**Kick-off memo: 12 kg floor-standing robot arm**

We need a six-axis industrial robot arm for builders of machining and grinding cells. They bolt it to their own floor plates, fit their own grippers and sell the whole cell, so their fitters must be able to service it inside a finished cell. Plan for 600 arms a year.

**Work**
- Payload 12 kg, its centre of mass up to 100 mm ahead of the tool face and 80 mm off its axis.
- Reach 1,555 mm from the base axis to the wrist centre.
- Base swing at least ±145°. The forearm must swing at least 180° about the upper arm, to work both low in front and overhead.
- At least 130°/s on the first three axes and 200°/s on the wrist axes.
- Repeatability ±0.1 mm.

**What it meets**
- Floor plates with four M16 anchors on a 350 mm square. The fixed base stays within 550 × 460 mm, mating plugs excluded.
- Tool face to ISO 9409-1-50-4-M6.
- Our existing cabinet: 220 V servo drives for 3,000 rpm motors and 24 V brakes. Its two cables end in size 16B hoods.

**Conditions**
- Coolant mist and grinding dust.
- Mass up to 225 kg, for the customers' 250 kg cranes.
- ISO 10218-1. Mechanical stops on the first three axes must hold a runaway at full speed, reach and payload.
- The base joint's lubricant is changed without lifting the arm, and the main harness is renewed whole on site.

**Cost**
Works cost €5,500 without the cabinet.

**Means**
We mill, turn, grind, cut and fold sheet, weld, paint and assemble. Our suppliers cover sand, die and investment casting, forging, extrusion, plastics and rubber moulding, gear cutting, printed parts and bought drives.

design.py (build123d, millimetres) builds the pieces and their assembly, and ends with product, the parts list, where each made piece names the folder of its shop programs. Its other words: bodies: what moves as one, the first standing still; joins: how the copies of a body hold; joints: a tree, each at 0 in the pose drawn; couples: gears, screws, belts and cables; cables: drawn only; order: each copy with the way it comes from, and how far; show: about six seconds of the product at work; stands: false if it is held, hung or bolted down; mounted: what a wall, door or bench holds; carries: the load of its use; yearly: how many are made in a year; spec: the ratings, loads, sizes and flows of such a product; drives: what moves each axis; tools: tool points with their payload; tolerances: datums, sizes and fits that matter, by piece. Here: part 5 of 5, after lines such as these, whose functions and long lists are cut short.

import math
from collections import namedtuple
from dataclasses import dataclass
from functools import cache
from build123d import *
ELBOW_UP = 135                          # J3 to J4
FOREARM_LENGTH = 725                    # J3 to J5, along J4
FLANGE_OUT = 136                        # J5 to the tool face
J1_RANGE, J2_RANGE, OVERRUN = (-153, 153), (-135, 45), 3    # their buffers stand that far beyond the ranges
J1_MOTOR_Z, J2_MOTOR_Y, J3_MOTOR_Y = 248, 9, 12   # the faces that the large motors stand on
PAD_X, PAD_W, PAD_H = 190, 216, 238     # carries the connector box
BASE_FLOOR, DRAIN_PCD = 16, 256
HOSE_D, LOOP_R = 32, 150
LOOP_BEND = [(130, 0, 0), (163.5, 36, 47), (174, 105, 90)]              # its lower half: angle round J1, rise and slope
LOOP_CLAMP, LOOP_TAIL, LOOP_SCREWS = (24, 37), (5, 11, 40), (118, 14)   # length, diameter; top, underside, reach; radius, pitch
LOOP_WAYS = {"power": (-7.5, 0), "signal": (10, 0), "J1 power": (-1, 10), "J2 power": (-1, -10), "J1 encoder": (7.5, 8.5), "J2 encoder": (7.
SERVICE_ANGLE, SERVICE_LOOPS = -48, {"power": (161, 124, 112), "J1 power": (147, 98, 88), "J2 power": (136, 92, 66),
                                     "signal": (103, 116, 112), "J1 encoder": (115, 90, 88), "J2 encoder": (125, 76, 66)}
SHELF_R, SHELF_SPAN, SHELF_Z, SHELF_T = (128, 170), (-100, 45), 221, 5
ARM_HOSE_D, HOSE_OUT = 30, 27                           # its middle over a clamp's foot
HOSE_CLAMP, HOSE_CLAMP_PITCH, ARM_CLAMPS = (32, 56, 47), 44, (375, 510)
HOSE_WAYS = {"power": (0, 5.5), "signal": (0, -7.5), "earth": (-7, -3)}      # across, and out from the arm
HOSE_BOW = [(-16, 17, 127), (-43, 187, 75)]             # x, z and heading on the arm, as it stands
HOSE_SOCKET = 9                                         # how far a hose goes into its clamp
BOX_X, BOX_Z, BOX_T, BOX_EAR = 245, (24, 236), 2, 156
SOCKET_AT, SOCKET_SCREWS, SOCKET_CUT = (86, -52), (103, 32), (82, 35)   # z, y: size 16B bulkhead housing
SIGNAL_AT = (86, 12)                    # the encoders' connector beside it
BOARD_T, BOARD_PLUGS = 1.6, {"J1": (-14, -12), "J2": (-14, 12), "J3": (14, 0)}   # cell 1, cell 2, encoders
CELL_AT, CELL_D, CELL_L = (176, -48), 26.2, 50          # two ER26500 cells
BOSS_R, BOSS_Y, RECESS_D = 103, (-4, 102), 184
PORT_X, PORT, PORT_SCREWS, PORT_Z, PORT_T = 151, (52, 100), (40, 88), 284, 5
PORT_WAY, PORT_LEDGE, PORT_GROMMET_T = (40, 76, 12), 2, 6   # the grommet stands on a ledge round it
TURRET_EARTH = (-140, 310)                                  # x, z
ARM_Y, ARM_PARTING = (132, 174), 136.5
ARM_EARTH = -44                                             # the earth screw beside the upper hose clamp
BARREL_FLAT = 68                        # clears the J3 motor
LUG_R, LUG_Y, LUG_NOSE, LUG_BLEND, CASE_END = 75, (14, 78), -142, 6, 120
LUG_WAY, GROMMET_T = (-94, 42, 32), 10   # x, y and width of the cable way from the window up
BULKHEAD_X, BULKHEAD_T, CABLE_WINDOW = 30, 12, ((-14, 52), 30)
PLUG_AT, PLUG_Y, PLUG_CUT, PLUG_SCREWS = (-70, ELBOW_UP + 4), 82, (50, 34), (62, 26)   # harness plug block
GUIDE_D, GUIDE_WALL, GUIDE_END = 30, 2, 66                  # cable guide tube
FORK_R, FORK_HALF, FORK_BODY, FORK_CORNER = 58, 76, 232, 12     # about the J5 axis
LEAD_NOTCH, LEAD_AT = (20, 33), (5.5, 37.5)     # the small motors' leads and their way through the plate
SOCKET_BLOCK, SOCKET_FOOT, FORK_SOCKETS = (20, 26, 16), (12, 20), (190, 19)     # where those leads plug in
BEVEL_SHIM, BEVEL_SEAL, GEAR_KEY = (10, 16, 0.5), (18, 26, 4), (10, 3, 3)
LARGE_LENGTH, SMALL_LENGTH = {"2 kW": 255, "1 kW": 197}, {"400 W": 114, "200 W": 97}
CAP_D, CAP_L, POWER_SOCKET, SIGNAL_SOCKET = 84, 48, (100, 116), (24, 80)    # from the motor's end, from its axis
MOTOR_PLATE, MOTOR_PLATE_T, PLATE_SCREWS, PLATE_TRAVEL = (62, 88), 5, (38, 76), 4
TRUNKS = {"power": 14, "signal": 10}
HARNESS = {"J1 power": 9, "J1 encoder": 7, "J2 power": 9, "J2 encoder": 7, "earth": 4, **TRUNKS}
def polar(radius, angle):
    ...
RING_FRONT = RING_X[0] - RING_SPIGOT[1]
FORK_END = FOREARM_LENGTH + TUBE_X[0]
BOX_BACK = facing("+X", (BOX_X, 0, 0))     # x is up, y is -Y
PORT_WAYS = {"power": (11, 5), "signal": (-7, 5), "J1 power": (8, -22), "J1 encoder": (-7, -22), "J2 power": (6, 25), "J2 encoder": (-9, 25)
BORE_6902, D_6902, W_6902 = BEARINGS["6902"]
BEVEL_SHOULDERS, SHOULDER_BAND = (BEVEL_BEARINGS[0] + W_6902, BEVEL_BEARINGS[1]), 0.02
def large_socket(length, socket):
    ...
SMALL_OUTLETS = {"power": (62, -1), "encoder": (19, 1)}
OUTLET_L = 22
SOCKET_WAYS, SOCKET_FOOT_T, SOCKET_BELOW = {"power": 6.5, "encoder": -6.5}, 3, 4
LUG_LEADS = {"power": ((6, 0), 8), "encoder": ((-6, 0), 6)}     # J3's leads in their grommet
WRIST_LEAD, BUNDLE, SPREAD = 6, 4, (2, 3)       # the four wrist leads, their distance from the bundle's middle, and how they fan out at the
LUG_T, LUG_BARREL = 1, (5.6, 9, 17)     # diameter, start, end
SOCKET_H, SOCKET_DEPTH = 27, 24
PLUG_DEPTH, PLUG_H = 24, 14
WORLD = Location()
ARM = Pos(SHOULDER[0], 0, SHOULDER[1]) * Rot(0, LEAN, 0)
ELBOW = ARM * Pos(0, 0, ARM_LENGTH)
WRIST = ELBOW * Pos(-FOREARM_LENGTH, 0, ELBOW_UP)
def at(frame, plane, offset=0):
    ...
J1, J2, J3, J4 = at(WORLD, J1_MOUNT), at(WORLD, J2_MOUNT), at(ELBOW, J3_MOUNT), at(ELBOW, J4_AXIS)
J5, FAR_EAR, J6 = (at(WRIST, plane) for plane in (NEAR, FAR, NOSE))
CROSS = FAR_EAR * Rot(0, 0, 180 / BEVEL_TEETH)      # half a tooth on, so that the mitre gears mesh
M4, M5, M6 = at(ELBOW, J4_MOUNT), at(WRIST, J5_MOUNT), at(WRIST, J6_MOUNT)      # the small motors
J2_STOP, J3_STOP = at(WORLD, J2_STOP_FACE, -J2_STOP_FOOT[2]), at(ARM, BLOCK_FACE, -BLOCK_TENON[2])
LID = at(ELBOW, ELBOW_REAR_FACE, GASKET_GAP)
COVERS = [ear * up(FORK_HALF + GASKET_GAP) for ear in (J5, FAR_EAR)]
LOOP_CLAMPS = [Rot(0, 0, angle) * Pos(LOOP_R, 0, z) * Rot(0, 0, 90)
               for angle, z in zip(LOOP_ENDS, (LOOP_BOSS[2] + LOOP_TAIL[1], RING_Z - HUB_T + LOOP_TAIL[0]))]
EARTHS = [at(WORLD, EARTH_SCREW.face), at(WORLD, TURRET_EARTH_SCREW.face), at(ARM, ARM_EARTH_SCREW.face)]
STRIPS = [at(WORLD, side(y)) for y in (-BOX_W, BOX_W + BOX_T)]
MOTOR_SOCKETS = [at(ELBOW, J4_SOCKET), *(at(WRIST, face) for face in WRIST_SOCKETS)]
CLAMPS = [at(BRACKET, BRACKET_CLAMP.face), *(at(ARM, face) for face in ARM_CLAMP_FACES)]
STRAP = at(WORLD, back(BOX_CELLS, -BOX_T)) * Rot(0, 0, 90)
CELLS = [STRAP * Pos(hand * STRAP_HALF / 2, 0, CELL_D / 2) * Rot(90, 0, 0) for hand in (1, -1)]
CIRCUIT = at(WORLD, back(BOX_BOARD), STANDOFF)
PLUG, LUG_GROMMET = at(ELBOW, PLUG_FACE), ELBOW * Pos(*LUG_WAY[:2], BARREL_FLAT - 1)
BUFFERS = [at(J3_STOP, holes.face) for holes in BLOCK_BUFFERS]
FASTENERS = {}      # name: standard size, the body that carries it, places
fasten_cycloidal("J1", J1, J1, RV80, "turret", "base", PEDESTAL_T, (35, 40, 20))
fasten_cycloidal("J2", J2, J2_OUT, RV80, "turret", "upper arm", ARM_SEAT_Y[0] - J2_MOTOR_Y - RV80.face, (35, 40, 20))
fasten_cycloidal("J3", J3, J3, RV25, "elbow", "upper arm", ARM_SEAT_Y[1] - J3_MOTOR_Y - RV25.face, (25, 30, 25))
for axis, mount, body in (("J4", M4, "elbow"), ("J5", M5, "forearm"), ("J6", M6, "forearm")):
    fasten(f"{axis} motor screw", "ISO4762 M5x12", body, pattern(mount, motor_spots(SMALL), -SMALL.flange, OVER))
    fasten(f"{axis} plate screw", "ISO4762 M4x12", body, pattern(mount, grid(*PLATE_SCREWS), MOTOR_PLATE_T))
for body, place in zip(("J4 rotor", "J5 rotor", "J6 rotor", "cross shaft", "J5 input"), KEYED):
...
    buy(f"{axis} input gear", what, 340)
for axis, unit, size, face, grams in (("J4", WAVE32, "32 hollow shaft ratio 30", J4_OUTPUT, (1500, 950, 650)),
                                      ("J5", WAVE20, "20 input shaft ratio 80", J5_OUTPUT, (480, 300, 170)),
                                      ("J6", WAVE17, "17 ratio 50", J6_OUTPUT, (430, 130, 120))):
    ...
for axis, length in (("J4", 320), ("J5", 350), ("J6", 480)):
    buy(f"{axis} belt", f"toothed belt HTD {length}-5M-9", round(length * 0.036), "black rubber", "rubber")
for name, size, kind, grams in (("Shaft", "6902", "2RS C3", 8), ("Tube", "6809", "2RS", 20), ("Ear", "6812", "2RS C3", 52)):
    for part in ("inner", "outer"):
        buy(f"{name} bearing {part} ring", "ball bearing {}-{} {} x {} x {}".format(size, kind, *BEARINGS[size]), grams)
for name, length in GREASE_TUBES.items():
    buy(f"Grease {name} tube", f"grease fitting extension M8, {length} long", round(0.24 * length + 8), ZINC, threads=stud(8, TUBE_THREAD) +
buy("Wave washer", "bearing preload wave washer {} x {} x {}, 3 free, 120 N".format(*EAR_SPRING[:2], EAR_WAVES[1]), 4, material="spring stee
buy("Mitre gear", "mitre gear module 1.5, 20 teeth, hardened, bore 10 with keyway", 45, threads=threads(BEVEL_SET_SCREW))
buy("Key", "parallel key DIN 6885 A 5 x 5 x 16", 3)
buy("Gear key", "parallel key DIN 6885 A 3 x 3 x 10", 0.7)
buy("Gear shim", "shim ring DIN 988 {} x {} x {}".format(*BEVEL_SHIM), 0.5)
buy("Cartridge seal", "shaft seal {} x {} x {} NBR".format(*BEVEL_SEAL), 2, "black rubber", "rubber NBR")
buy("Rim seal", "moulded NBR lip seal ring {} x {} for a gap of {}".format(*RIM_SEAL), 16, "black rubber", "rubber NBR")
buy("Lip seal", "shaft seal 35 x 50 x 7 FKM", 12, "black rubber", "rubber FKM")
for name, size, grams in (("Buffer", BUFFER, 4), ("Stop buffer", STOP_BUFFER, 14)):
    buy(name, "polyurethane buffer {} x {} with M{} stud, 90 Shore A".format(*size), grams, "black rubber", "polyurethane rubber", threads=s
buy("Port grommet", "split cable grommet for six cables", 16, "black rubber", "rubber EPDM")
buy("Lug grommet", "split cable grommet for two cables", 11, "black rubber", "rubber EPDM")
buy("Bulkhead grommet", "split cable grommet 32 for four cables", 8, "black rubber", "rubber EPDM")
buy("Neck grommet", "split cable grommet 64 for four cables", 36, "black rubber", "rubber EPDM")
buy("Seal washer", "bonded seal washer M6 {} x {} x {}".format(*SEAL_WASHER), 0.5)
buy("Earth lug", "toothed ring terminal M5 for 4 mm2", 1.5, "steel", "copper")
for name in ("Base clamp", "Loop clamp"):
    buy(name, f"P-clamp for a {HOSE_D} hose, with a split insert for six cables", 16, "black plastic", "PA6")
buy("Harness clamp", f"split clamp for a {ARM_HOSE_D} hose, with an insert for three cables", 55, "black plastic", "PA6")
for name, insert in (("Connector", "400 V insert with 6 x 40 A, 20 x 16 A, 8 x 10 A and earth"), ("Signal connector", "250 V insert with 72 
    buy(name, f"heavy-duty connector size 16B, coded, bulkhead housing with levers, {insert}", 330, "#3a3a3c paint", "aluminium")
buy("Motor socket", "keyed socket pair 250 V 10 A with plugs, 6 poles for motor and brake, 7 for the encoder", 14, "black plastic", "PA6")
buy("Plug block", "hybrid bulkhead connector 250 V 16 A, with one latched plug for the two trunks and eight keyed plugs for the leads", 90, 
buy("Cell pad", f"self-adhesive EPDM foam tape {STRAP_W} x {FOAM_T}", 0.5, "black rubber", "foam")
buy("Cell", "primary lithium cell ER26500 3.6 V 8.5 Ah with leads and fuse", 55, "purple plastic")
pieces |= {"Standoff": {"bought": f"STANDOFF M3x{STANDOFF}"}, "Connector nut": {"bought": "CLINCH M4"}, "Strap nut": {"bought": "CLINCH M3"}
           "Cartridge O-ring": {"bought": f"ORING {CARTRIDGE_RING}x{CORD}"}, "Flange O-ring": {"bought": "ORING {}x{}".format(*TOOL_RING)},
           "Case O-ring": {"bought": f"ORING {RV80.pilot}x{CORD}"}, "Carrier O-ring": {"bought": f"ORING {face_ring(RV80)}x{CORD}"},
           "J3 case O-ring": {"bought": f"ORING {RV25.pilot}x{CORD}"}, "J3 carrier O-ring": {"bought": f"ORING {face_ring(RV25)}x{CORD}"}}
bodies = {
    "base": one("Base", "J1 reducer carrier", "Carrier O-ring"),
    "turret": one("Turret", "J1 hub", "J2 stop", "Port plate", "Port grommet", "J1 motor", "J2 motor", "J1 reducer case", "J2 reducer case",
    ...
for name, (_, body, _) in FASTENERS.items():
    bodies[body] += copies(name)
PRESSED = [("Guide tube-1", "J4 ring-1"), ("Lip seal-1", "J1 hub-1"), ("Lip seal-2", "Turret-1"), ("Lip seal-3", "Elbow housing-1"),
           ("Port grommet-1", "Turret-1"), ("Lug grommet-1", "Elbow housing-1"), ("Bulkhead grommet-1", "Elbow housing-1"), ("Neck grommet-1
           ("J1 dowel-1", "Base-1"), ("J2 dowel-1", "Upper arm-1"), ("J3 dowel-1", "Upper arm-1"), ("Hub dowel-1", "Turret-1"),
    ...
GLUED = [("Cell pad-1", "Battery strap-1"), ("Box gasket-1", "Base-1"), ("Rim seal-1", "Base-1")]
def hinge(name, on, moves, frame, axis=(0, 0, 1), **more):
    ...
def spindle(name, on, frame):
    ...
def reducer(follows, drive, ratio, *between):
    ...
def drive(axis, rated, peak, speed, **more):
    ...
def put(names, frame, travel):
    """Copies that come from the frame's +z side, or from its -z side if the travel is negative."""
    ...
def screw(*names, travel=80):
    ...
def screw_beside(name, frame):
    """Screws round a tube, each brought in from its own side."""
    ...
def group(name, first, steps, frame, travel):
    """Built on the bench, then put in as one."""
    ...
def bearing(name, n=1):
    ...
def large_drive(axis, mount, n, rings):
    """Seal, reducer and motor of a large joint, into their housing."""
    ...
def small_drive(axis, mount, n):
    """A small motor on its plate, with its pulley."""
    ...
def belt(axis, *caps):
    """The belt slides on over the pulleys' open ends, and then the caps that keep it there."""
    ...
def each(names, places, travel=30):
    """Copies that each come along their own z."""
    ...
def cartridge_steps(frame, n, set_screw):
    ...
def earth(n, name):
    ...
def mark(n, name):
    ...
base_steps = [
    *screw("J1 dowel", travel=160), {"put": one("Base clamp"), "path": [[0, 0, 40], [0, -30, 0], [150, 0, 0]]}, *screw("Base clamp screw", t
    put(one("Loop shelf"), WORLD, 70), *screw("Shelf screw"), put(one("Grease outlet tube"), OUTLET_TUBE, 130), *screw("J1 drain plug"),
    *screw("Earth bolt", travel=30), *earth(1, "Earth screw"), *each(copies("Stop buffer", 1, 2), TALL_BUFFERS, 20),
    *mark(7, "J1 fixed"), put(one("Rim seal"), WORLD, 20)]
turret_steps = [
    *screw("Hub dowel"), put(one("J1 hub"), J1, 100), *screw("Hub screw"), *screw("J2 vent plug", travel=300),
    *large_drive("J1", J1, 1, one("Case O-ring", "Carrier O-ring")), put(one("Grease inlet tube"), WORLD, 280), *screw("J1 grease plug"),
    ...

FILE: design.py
arm_steps = [
    *screw("J2 dowel", "J3 dowel", "Arm grease plug"), put(one("J3 stop"), J3_STOP, 40), *screw("J3 stop screw"),
    *each(copies("Buffer", 1, 2), BUFFERS, 20), *mark(2, "J2 moving"), *mark(3, "J3 fixed"), *earth(3, "Arm earth screw"),
    put(copies("Harness clamp", 2, 3), CLAMPS[1], 50), *screw("Arm clamp screw")]
elbow_steps = [
    {"put": one("Lug grommet"), "path": [[-13 * v for v in way(ELBOW)], [0, -140, 0]]},
    *screw("J3 grease plug", "Vent plug", "Gauge screw"), *mark(4, "J3 moving"), *large_drive("J3", J3, 3, one("J3 case O-ring", "J3 carrier O-ring")),
    *group("J4 gear unit", one("J4 reducer case", "J4 reducer output", "J4 wave generator"), [put(one("Drive tube"), J4, 40), *screw("Drive tube set screw")], J4, -260),
    *screw("J4 case screw"), put(one("Bulkhead grommet"), J4, 70), put(bearing("Tube"), J4, 80), put(one("J4 pulley"), J4, 80), *screw("J4 pulley screw"),
    put(one("Plug block"), PLUG, 80), *screw("Plug block screw"), put(one("Motor socket"), J4, 70), *screw("Elbow socket screw"),
    *small_drive("J4", M4, 1), *belt("J4", (1, "J4 rotor")), *mark(5, "J4 fixed")]
ring_steps = [put(one("Guide tube"), J4, 40), *screw("J4 dowel", "Ring dowel"), *mark(6, "J4 moving")]
wrist_steps = [
    put(copies("Motor socket", 2, 3), J5, 40), *screw("Wrist socket screw"),
    *group("wrist housing", one("Wrist body"), [*screw("J5 dowel"), *each(copies("Wrist grease plug"), FASTENERS["Wrist grease plug"][2]), *mark(10, "J5 moving")],
           WRIST * Rot(0, 90, 0), -140),
    put(one("J5 reducer case", "J5 reducer output", "J5 wave generator"), J5, 70), *screw("J5 case screw"), *screw("J5 output screw", travel=130),
    put(one("Wave washer"), FAR_EAR, 50),
    *group("cross cartridge", one("Trunnion"), [put(bearing("Ear"), CROSS, -50), *cartridge_steps(CROSS, 1, "Cross gear set screw")], CROSS, 90),
    *screw("Trunnion screw"),
    *group("J6 cartridge", one("J6 bearing housing"), cartridge_steps(J6, 2, "J6 gear set screw"), J6, 120),
    put(one("J6 reducer case", "J6 reducer output", "J6 wave generator"), J6, 60), *screw("J6 case screw", "J6 input screw"),
    put(one("Nose ring"), J6, 50), *each(copies("Nose set screw"), FASTENERS["Nose set screw"][2], 20),
    *group("flange unit", one("Tool flange"), [*screw("J6 dowel"), put(one("Flange O-ring"), J6, -20)], J6, 40), *screw("Flange screw"),
    *small_drive("J5", M5, 2), put(one("J5 pulley"), J5, 40), *belt("J5", (2, "J5 rotor"), (5, "J5 input")),
    *small_drive("J6", M6, 3), put(["Pulley-4"], CROSS, 50), *belt("J6", (3, "J6 rotor"), (4, "Cross shaft"))]
BACK = at(WORLD, BOX_BACK)
box_steps = [
    put(copies("Standoff", 1, 2, 3, 4), BACK, 20), put(copies("Connector nut", *range(1, 9)), BACK, -100), put(one("Box frame"), BACK, -60),
    put(one("Backup board"), BACK, -100), *screw("Board screw", travel=100), put(copies("Cell", 1, 2), BACK, -100),
    *group("strap unit", one("Battery strap"), [put(copies("Strap nut", 1, 2), STRAP, 30), put(one("Cell pad"), STRAP, -40)], BACK, -100), *screw("Strap screw"),
    put(one("Connector", "Signal connector"), BACK, 50), *screw("Connector screw")]
# The base stands on trestles while the J1 carrier is screwed from below. The J1 motor screw under the shoulder takes a 300 mm key.
# The loom is finished and tested on the bench. Its lower end is clamped in the drum, and the upper one to the hub while the turret hangs over it;
# later a short key reaches both clamps through the rear window. Beyond the port it is only laid into split clamps and plugged in.
# Each lead is pulled in before the motor or cover that shuts its way; split clamps and grommets are listed with their castings
# The ring screws are tightened before the fork is on, the neck screws through the throat before the wrist is in.
order = [
    {"put": one("Base")}, *base_steps,
    *group("turret unit", one("Turret"), turret_steps, WORLD, 160), *screw("J1 carrier screw", travel=180),
    *group("arm unit", one("Upper arm"), arm_steps, J2, 100), *screw("J2 carrier screw", travel=100),
    *group("elbow unit", one("Elbow housing"), elbow_steps, J3, -60), *screw("J3 carrier screw"),
    *group("ring unit", one("J4 ring"), ring_steps, J4, -290), *screw("J4 output screw"), put(one("Forearm tube"), J4, -40), *screw_beside("Ring screw", J4),
    put(one("Neck grommet"), J4, -30), *group("fork unit", one("Fork"), [*screw("Neck dowel"), *mark(9, "J5 fixed")], J4, -40),
    *screw("Neck screw", travel=360), *screw("Throat plug", travel=150), *wrist_steps,
    put(one("Box gasket"), BACK, 60), *group("box unit", one("Connector box"), box_steps, BACK, 110),
    put(["Box strip-1"], STRIPS[0], 20), *screw("Near box screw"), put(["Box strip-2"], STRIPS[1], -20), *screw("Far box screw"),
    put(copies("Arm gasket", 1, 2), J2, 30), put(copies("Arm cover", 1, 2), J2, 30), *screw("Arm cover screw"), put(one("Elbow gasket"), LID, 40), put(one("Elbow cover"), LID, 40), *screw("Elbow cover screw"),
    put(["Wrist gasket-1"], COVERS[0], 40), put(["Wrist cover-1"], COVERS[0], 40), *screw("Near cover screw"),
    put(["Wrist gasket-2"], COVERS[1], 40), put(["Wrist cover-2"], COVERS[1], 40), *screw("Far cover screw")]

# ---------------------------------------------------------------- harness
FRAMES = {"base": WORLD, "turret": WORLD, "upper arm": ARM, "elbow": ELBOW, "forearm": WRIST}
INSERT_X = BOX_X - SOCKET_DEPTH     # the connector's inner end
X, Y, Z = Vector(1, 0, 0), Vector(0, 1, 0), Vector(0, 0, 1)


def run(body, *stations, frame=None):
    """Points of a cable, each with its direction, brought from the coordinates of the body, or of the frame given, into the world's."""
    return [[body, spot(frame or FRAMES[body], *point), way(frame or FRAMES[body], *direction)] for point, direction in stations]


def round_j1(radius, angle, z, hand=1, rise=0):
    return (*polar(radius, angle), z), (*polar(hand, angle + 90), rise)


def rolling_loop(inward=0, height=0, reach=LOOP_CLAMP[0] / 2 - HOSE_SOCKET):
    """From the base's clamp along the floor, up in the bend that rolls, and back over the shelf to the clamp under the hub."""
    radius, start, floor, shelf = LOOP_R - inward, LOOP_BEND[0][0], BASE_FLOOR + HOSE_D / 2, SHELF_Z + SHELF_T + HOSE_D / 2
    middle = [(angle, floor + rise, slope) for angle, rise, slope in LOOP_BEND] + [(angle, shelf - rise, 180 - slope) for angle, rise, slope in LOOP_BEND[1::-1]]
    bend = [round_j1(radius, angle - math.degrees(height * sine / LOOP_R), z + height * cosine, cosine * radius / LOOP_R, sine)
            for angle, z, slope in middle for cosine, sine in [polar(1, slope)]]
    return [*run("base", ((reach, inward, height), X), frame=LOOP_CLAMPS[0]), *run("base", round_j1(radius, start / 2, floor + height), *bend[:2]),
            *run("turret", *bend[2:], round_j1(radius, start / 2, shelf - height, -1)), *run("turret", ((reach, inward, -height), -X), frame=LOOP_CLAMPS[1])]


def from_connector(name):
    """Through the window, round its service loop to the base's clamp, through the hose, and up through the port."""
    (u, v), (inward, height), (radius, top, z) = PORT_WAYS[name], LOOP_WAYS[name], SERVICE_LOOPS[name]
    y, half, low = (SOCKET_AT if "power" in name else SIGNAL_AT)[1], LOOP_CLAMP[0] / 2, BASE_FLOOR + 10
    level, turn = LOOP_CLAMPS[1].position.Z - height, math.degrees((top - low) / 2 / radius)
    rise = max(PORT_Z - PORT_GROMMET_T - level, 3.4 * HARNESS[name])
    v -= max(level + rise - PORT_Z + PORT_GROMMET_T / 2, 0) ** 2 / (2 * rise)      # the thick ones are still bending in the grommet
    return [*run("base", ((INSERT_X, y, z), -X), ((PAD_X + 3, y, z), -X), round_j1(radius, SERVICE_ANGLE, top, -1),
                 round_j1(radius, SERVICE_ANGLE - turn, (top + low) / 2, 0, -1), round_j1(radius, SERVICE_ANGLE, low)),
            *run("base", ((-half, inward, height), X), frame=LOOP_CLAMPS[0]), *rolling_loop(inward, height, half),
            *run("turret", ((-half, inward, -height), -X), frame=LOOP_CLAMPS[1]),
            *run("turret", round_j1(LOOP_R - inward, math.degrees(math.asin((v + rise) / (LOOP_R - inward))), level, -1), ((PORT_X + u, v, level + rise), Z),
                 *[((PORT_X + u, v, PORT_Z + PORT_T), Z)] * (level + rise < PORT_Z))]


def in_clamp(n, end, across=0, out=0, reach=HOSE_CLAMP[0] / 2):
    return run("upper arm" if n else "turret", ((end * reach, across, HOSE_OUT + out), X), frame=CLAMPS[n])


def swinging_loop(across=0, out=0, reach=HOSE_CLAMP[0] / 2 - HOSE_SOCKET):
    """From the bracket's clamp, in a bow past the J2 axis, to the arm's lower clamp."""
    stations = in_clamp(0, 1, across, out, reach)
    for body, (x, z, heading) in zip(("turret", "upper arm"), HOSE_BOW):
        u, w = polar(1, heading)
        stations += run(body, ((x + across * w, ARM_Y[1] + HOSE_OUT + out, z - across * u), (u, 0, w)), frame=ARM)
    return stations + in_clamp(1, -1, across, out, reach)


def over_j2(name):
    """Through the three clamps and the two lengths of hose between them."""
    place = HOSE_WAYS[name]
    return [*in_clamp(0, -1, *place), *swinging_loop(*place, HOSE_CLAMP[0] / 2), *in_clamp(1, 1, *place), *in_clamp(2, -1, *place), *in_clamp(2, 1, *place)]


def plugged(body, mount, length, socket):
    return run(body, ((0, 0, 0), -Z), frame=at(mount, large_socket(LARGE_LENGTH[length], socket)))


def to_j2(offset, z):
    """Into the shell, round the J1 motor and out through the window in the shoulder wall."""
    return run("turret", ((108 + offset, 24, z), (-1, 0.35, 0)), round_j1(86, 45, z - 5), round_j1(86, 90, z - 8), round_j1(88, 135, z - 5),
               ((-118, 28, z + 6), (-0.7, -1, 0.1)), ((-126, -20, z + 8), (-0.2, -1, 0)))


def trunk(name, radius, x):
    """Round the back of the turret, over J2 in the hose, and in a free bow over J3 to the plug block."""
    out = HOSE_WAYS[name][1]
    return [*from_connector(name), *run("turret", round_j1(radius, 15, 372, 1, 0.8), round_j1(radius + 16, 66, 356, 1, -0.25)),
            *run("turret", ((-61, 29, HOSE_OUT + out), (0.42, -0.91, 0)), frame=CLAMPS[0]), *over_j2(name),
            *run("elbow", ((PLUG_AT[0] + x + 24, ARM_Y[1] + HOSE_OUT + out + 14, PLUG_AT[1] - 70), (-0.45, -0.05, 1)),
                 ((PLUG_AT[0] + x, PLUG_Y + PLUG_H + 8, PLUG_AT[1]), -Y))]


def at_lug(body, n, hand):
    return run(body, ((LUG_BARREL[2] - 2, 0, LUG_BARREL[0] / 2 + 0.2), hand * X), frame=EARTHS[n])


BLOCK_IN = PLUG_Y - PLUG_DEPTH + 4      # where the leads leave the plug block


def to_j3(lead, socket, drop):
    """Down the lug, out of its window and under the motor."""
    x, y = LUG_WAY[0] + LUG_LEADS[lead][0][0], J3_MOTOR_Y - LARGE_LENGTH["1 kW"] + socket[0]
    return [*run("elbow", ((x + 14, BLOCK_IN, PLUG_AT[1] - PLUG_CUT[1] / 2 + 1), (0, -0.3, -1)), ((x, LUG_WAY[1], BARREL_FLAT), -Z),
                 ((x, LUG_WAY[1], BARREL_FLAT - GROMMET_T), -Z), ((x + 4, LUG_Y[0] - 2, 30), -Y),
                 ((-78, y * 0.7, -socket[1] / 6), (10, y / 2, -socket[1] * 0.7)), ((-62, y, -socket[1] + 6), (0.3, -0.1, -1)), ((-drop, y, -socket[1] - drop), X)),
            *plugged("elbow", J3, "1 kW", socket)]


def behind_socket(body, n, lead, direction=Z):
    return run(body, ((0, SOCKET_WAYS[lead], 1 - SOCKET_BELOW), direction), frame=MOTOR_SOCKETS[n])

def to_j4(lead, x):
    """Across, between the drive tube and the motor, to the socket in the bulkhead."""
    y, z = -CABLE_WINDOW[0][1], ELBOW_UP + CABLE_WINDOW[0][0] + SOCKET_WAYS[lead]
    return [*run("elbow", ((x, BLOCK_IN, PLUG_AT[1] + PLUG_CUT[1] / 2 - 1), (0, -0.3, 1)), ((x + 4, 36, ELBOW_UP + 37), -Y),
                 ((x + 12, -14, ELBOW_UP + 35), (0.3, -1, -0.3)), ((x + 40, y + 2, z + 16), (1, -0.3, -0.7))), *behind_socket("elbow", 0, lead)]


def to_wrist(u, v, n, lead):
    """Back through the bulkhead, round in the elbow cover, and forward through the guide tube, in which it twists, to its socket in the fork."""
    (z, y), _ = CABLE_WINDOW
    u, v, hand = u * BUNDLE, v * BUNDLE, v
    height = hand * (FORK_SOCKETS[1] + SOCKET_WAYS[lead])
    return [*run("elbow", ((PLUG_AT[0] + PLUG_CUT[0] / 2 - 1, BLOCK_IN, PLUG_AT[1] + 2 * v + u), X), ((BULKHEAD_X - 16, y - u, ELBOW_UP + z + v), X),
                 ((GUIDE_END - 2, y - u, ELBOW_UP + z + v), X), ((GUIDE_END + 26 - u, y / 2, ELBOW_UP + z / 2 + v), (0, -y, -z)), ((GUIDE_END, u, ELBOW_UP + v), -X)),
            *run("forearm", ((FOREARM_LENGTH + RING_FRONT, u, v), -X), *(((FORK_END + x, u * SPREAD[0], v * SPREAD[1]), -X) for x in (10, -6)),
                 ((FORK_BODY - 12, -40, height), (-1, -0.6, 0))), *behind_socket("forearm", n, lead, (-0.8 * hand, 0, 1))]


def flying_lead(body, mount, length, n, lead, toward, *stations):
    """A small motor's own lead, to its socket: forward (1) through the plate's notch, or rearward (-1). Stations are in the motor's coordinates."""
    place, hand = SMALL_OUTLETS[lead]
    heights = [place - SMALL_LENGTH[length] + toward * (OUTLET_L / 2 - 1), *[MOTOR_PLATE_T] * (toward > 0)]
    return cable(5, run(body, *(((hand * LEAD_AT[0], LEAD_AT[1], z), toward * Z) for z in heights), *stations, frame=mount),
                 run(body, ((0, SOCKET_WAYS[lead], SOCKET_BLOCK[2] - 1), -Z), frame=MOTOR_SOCKETS[n]))


def on_board(name, pin):
    x, y = BOARD_PLUGS[name]
    return run("base", ((x, y + 1.25 * pin, BOARD_T + 7), -Z), frame=CIRCUIT)


def cell_leads(n, plug):
    """From the two ends of a cell to its plug on the board."""
    cell, top = CELLS[n], CELL_L / 2
    x, y = BOARD_PLUGS[plug]
    over = [run("base", ((26, -66, 16 - 3 * pin), Y), ((x, y + 1.25 * pin - 12, BOARD_T + 19), Y), frame=CIRCUIT) + on_board(plug, pin) for pin in (1, -1)]
    return [cable(1.5, run("base", ((0, 0, top), Z), frame=cell), over[0], finish="red plastic"),
            cable(1.5, run("base", ((0, 0, -top), -Z), ((0, 10, -top - 10), Y), ((0, 20, -top), Z), ((0, 20, top), Z), frame=cell), over[1])]


def cable(d, *runs, finish="black rubber"):
    return {"d": d, "finish": finish, "through": [point for some in runs for point in some]}


cables = [
    cable(HARNESS["J1 power"], from_connector("J1 power"), run("turret", ((PORT_X - 4, -6, 370), (0, 0.2, 1))), plugged("turret", J1, "2 kW", POWER_SOCKET)),
    cable(HARNESS["J1 encoder"], from_connector("J1 encoder"), run("turret", ((140, -30, 385), (-0.3, 0, 1)), ((122, -14, 455), (-0.3, 0.3, 1))),
          plugged("turret", J1, "2 kW", SIGNAL_SOCKET)),
    cable(HARNESS["J2 power"], from_connector("J2 power"), to_j2(6, 344), run("turret", ((-164, -112, 346), (-0.7, -1, 0))),
          plugged("turret", J2, "2 kW", POWER_SOCKET)),
    cable(HARNESS["J2 encoder"], from_connector("J2 encoder"), to_j2(0, 333), run("turret", ((-150, -160, 368), (-0.4, -1, 0.2))),
          plugged("turret", J2, "2 kW", SIGNAL_SOCKET)),
    cable(TRUNKS["power"], trunk("power", 158, -12)),
    cable(TRUNKS["signal"], trunk("signal", 142, 12)),
    cable(8, to_j3("power", POWER_SOCKET, 28)),
    cable(6, to_j3("encoder", SIGNAL_SOCKET, 28)),
    cable(6, to_j4("power", -56)),
    cable(6, to_j4("encoder", -72)),
    cable(WRIST_LEAD, to_wrist(-1, 1, 1, "power")),
    cable(WRIST_LEAD, to_wrist(1, 1, 1, "encoder")),
    cable(WRIST_LEAD, to_wrist(1, -1, 2, "power")),
    cable(WRIST_LEAD, to_wrist(-1, -1, 2, "encoder")),
    *(flying_lead("elbow", M4, "400 W", 0, lead, 1, ((-36, 45, z), -X), ((x, 52, z), -X)) for lead, x, z in (("power", -69, 35), ("encoder", -78, 40))),
    *(flying_lead("forearm", M5, "400 W", 1, lead, 1, ((x, y + 7, 28), (1, -0.3, 0.25)), ((58, y, 32), X)) for lead, x, y in (("power", 22, 26), ("encoder", 31, 15))),
    *(flying_lead("forearm", M6, "200 W", 2, lead, -1, first, ((-22, y, -131), -Z), ((-6, y - 1, -147), X))
      for lead, first, y in (("power", ((-17, 33, -95), (-0.3, -0.3, -1)), 26), ("encoder", ((0, 33.5, -102), (-0.8, -0.6, -1)), 15))),
    *cell_leads(0, "J1"), *cell_leads(1, "J2"),
    cable(3, run("base", ((INSERT_X + 10, SIGNAL_AT[1], SIGNAL_AT[0] + SOCKET_CUT[0] / 2 - 2), Z), ((INSERT_X - 14, 30, 180), (-0.2, 0.4, 1))), on_board("J3", 0)),
    cable(HARNESS["earth"], run("base", ((INSERT_X + 12, SOCKET_AT[1], SOCKET_AT[0] + SOCKET_CUT[0] / 2 - 2), Z), ((INSERT_X - 20, -24, 146), (0, 1, 0.2)),
                                ((INSERT_X - 18, 12, 186), Z), ((INSERT_X - 18, -16, 214), -Y), ((INSERT_X - 18, -62, 214), -Y)), at_lug("base", 0, -1), finish="green plastic"),
    cable(HARNESS["earth"], at_lug("turret", 1, 1), run("turret", ((TURRET_EARTH[0] + 38, BOSS_Y[1] + 26, TURRET_EARTH[1]), Y),
                                                        ((TURRET_EARTH[0] + 26, ARM_Y[1] - 2, TURRET_EARTH[1]), (-0.2, 1, 0.1))), over_j2("earth"),
          run("upper arm", (((ARM_EARTH - 7) / 2, ARM_Y[1] + 14, ARM_CLAMPS[1] + 37), (-1, -0.55, 0))), at_lug("upper arm", 2, -1), finish="green plastic"),
    cable(HOSE_D, rolling_loop(), finish="steel"),
    cable(ARM_HOSE_D, swinging_loop(), finish="black plastic"),
    cable(ARM_HOSE_D, *(in_clamp(n, end, reach=HOSE_CLAMP[0] / 2 - HOSE_SOCKET) for n, end in ((1, 1), (2, -1))), finish="black plastic")]

product = {
    "name": "Six-axis industrial robot arm, 12 kg, 1555 mm",
    "yearly": 600,
    "pieces": pieces,
    "bodies": bodies,
    "tolerances": {name: {"datums": [[r, 0, BEVEL_SHOULDERS[0]]], "features": [{"at": [r, 0, BEVEL_SHOULDERS[1]], "place": SHOULDER_BAND}]}
                   for name, r in (("Bearing spacer", (BORE_6902 + BEVEL_SEAL[0]) / 4), ("Trunnion", D_6902 / 2 - 0.5), ("J6 bearing housing", D_6902 / 2 - 0.5))},
    "joins": [[a, b, "press"] for a, b in PRESSED] + [[a, b, "glue"] for a, b in GLUED] + [["Box frame-1", "Connector box-1", "weld"]],
    # The ranges are the controller's. The buffers of J1, J2 and J3 stand 2 to 6 degrees beyond them.
    "joints": [
        hinge("J1", "base", "turret", WORLD, range=list(J1_RANGE)),
        hinge("J2", "turret", "upper arm", ARM, (0, 1, 0), range=list(J2_RANGE)),
        hinge("J3", "upper arm", "elbow", ELBOW, (0, 1, 0), range=[-80, 135]),
        hinge("J4", "elbow", "forearm", J4, range=[-180, 180]),
        hinge("J5", "forearm", "wrist", WRIST, (0, 1, 0), range=[-18, 198]),
        hinge("J6", "wrist", "flange", J6, range=[-360, 360]),
        spindle("J1 rotor", "turret", J1), spindle("J2 rotor", "turret", J2), spindle("J3 rotor", "elbow", J3),
        spindle("J4 input", "elbow", J4), spindle("J4 rotor", "elbow", M4), spindle("J5 input", "forearm", J5), spindle("J5 rotor", "forearm", M5),
        spindle("J6 input", "wrist", J6), spindle("cross shaft", "wrist", CROSS), spindle("J6 rotor", "forearm", M6)],
    "couples": [
        reducer("J1 rotor", "J1", 121, "J1 input gear", "J1 reducer carrier"),
        reducer("J2 rotor", "J2", 121, "J2 input gear", "J2 reducer carrier"),
        reducer("J3 rotor", "J3", -121, "J3 input gear", "J3 reducer carrier"),
        reducer("J4 input", "J4", -30, "J4 wave generator", "J4 reducer output"),
        reducer("J5 input", "J5", 80, "J5 wave generator", "J5 reducer output"),
        reducer("J6 input", "J6", -50, "J6 wave generator", "J6 reducer output"),
        {"follows": "cross shaft", "drive": "J6 input", "ratio": -1, "between": copies("Mitre gear", 1, 2)},
        {"follows": "J4 rotor", "drive": "J4 input", "between": ["Pulley-1", "J4 pulley-1"], "belt": "J4 belt-1"},
        {"follows": "J5 rotor", "drive": "J5 input", "between": ["Pulley-2", "J5 pulley-1"], "belt": "J5 belt-1"},
        # This belt runs on the fork, so J5 also turns J6 by a fiftieth of its angle, which the controller takes out
        {"follows": "J6 rotor", "drive": "cross shaft", "between": ["Pulley-3", "Pulley-4"], "belt": "J6 belt-1"}],
    "drives": [drive("J1", 650, 1950, 148), drive("J2", 650, 1950, 148), drive("J3", 245, 612, 148),
               drive("J4", 47, 100, 360), drive("J5", 44, 96, 225), drive("J6", 21, 44, 360, **{"with": "J5"})],
    "carries": [{"on": ["Tool flange-1"], "newtons": 118}],
    "tools": [{"on": "Tool flange-1", "at": spot(J6, 0, 0, FLANGE_OUT), "payload_kg": 12}],
    # Supply, all from the cabinet through the two connectors; its stop button cuts the drives and drops the brakes:
    #   motors    3 x 220 V from six servo drives, rated / peak: J1, J2 10 / 30 A, J3 5 / 15 A, J4, J5 2.8 / 8.4 A, J6 1.6 / 4.8 A
    #   brakes    24 V from one relay output for each axis: J1 to J3 0.9 A, J4 to J6 0.3 A
    #   encoders  5 V, 0.15 A and an RS-485 pair from each drive's encoder input
    #   backup    3.6 V, 0.4 mA from either cell, through the backup board and the signal connector's insert to all six encoders
    # Power connector: 6 x 40 A for the phases of J1 and J2; 12 x 16 A for those of J3 to J6; 12 of the rest for the brakes; earth.
    # Signal connector: 24 contacts for the encoders, 12 that link their backup pairs, 6 for their screens.
    # Cables, in this order: J1 power and brake (4 x 1.5 + 2 x 0.5 mm2), J1 encoder (3 pairs), the same two for J2;
    #   the power trunk (J3 to J6 with their brakes, 4 x 1 + 20 x 0.5 mm2) and the signal trunk (12 pairs) to the plug block;
    #   from there power with brake, and encoder, for each of J3, J4, J5 and J6; the six flying leads of the small motors;
    #   four cell leads; the two-core backup lead; the 4 mm2 earth leads from the connector to the base and across J2 to the upper arm;
    #   the spring hose round the six cables of the J1 loop; two lengths of corrugated hose round the trunks and that earth lead on the arm.
    # Each power cable carries its motor's earth core, which earths its link.
    "cables": cables,
    "order": order,
    "show": [{"move": {"J1": -40, "J2": -65, "J3": -15, "J5": 50, "J6": 45}, "seconds": 1.2},
             {"move": {"J1": 20, "J2": -15, "J3": 10, "J4": 90, "J5": 90, "J6": -90}, "seconds": 1.2},
             {"move": {"J1": 75, "J2": -45, "J3": 20, "J4": -90, "J5": 130, "J6": 180}, "seconds": 1.3},
             {"move": {"J1": 110, "J2": -75, "J3": -5, "J4": 0, "J5": 50, "J6": 90}, "seconds": 1},
             {"move": {"J1": 0, "J2": 0, "J3": 0, "J4": 0, "J5": 0, "J6": 0}, "seconds": 1.4}],
    "spec": {"grams": 196000, "volts": 220, "mates": [["Tool flange-1", "PCD 50"]]},
    "stands": False,
    "mounted": ["Base-1"],
}
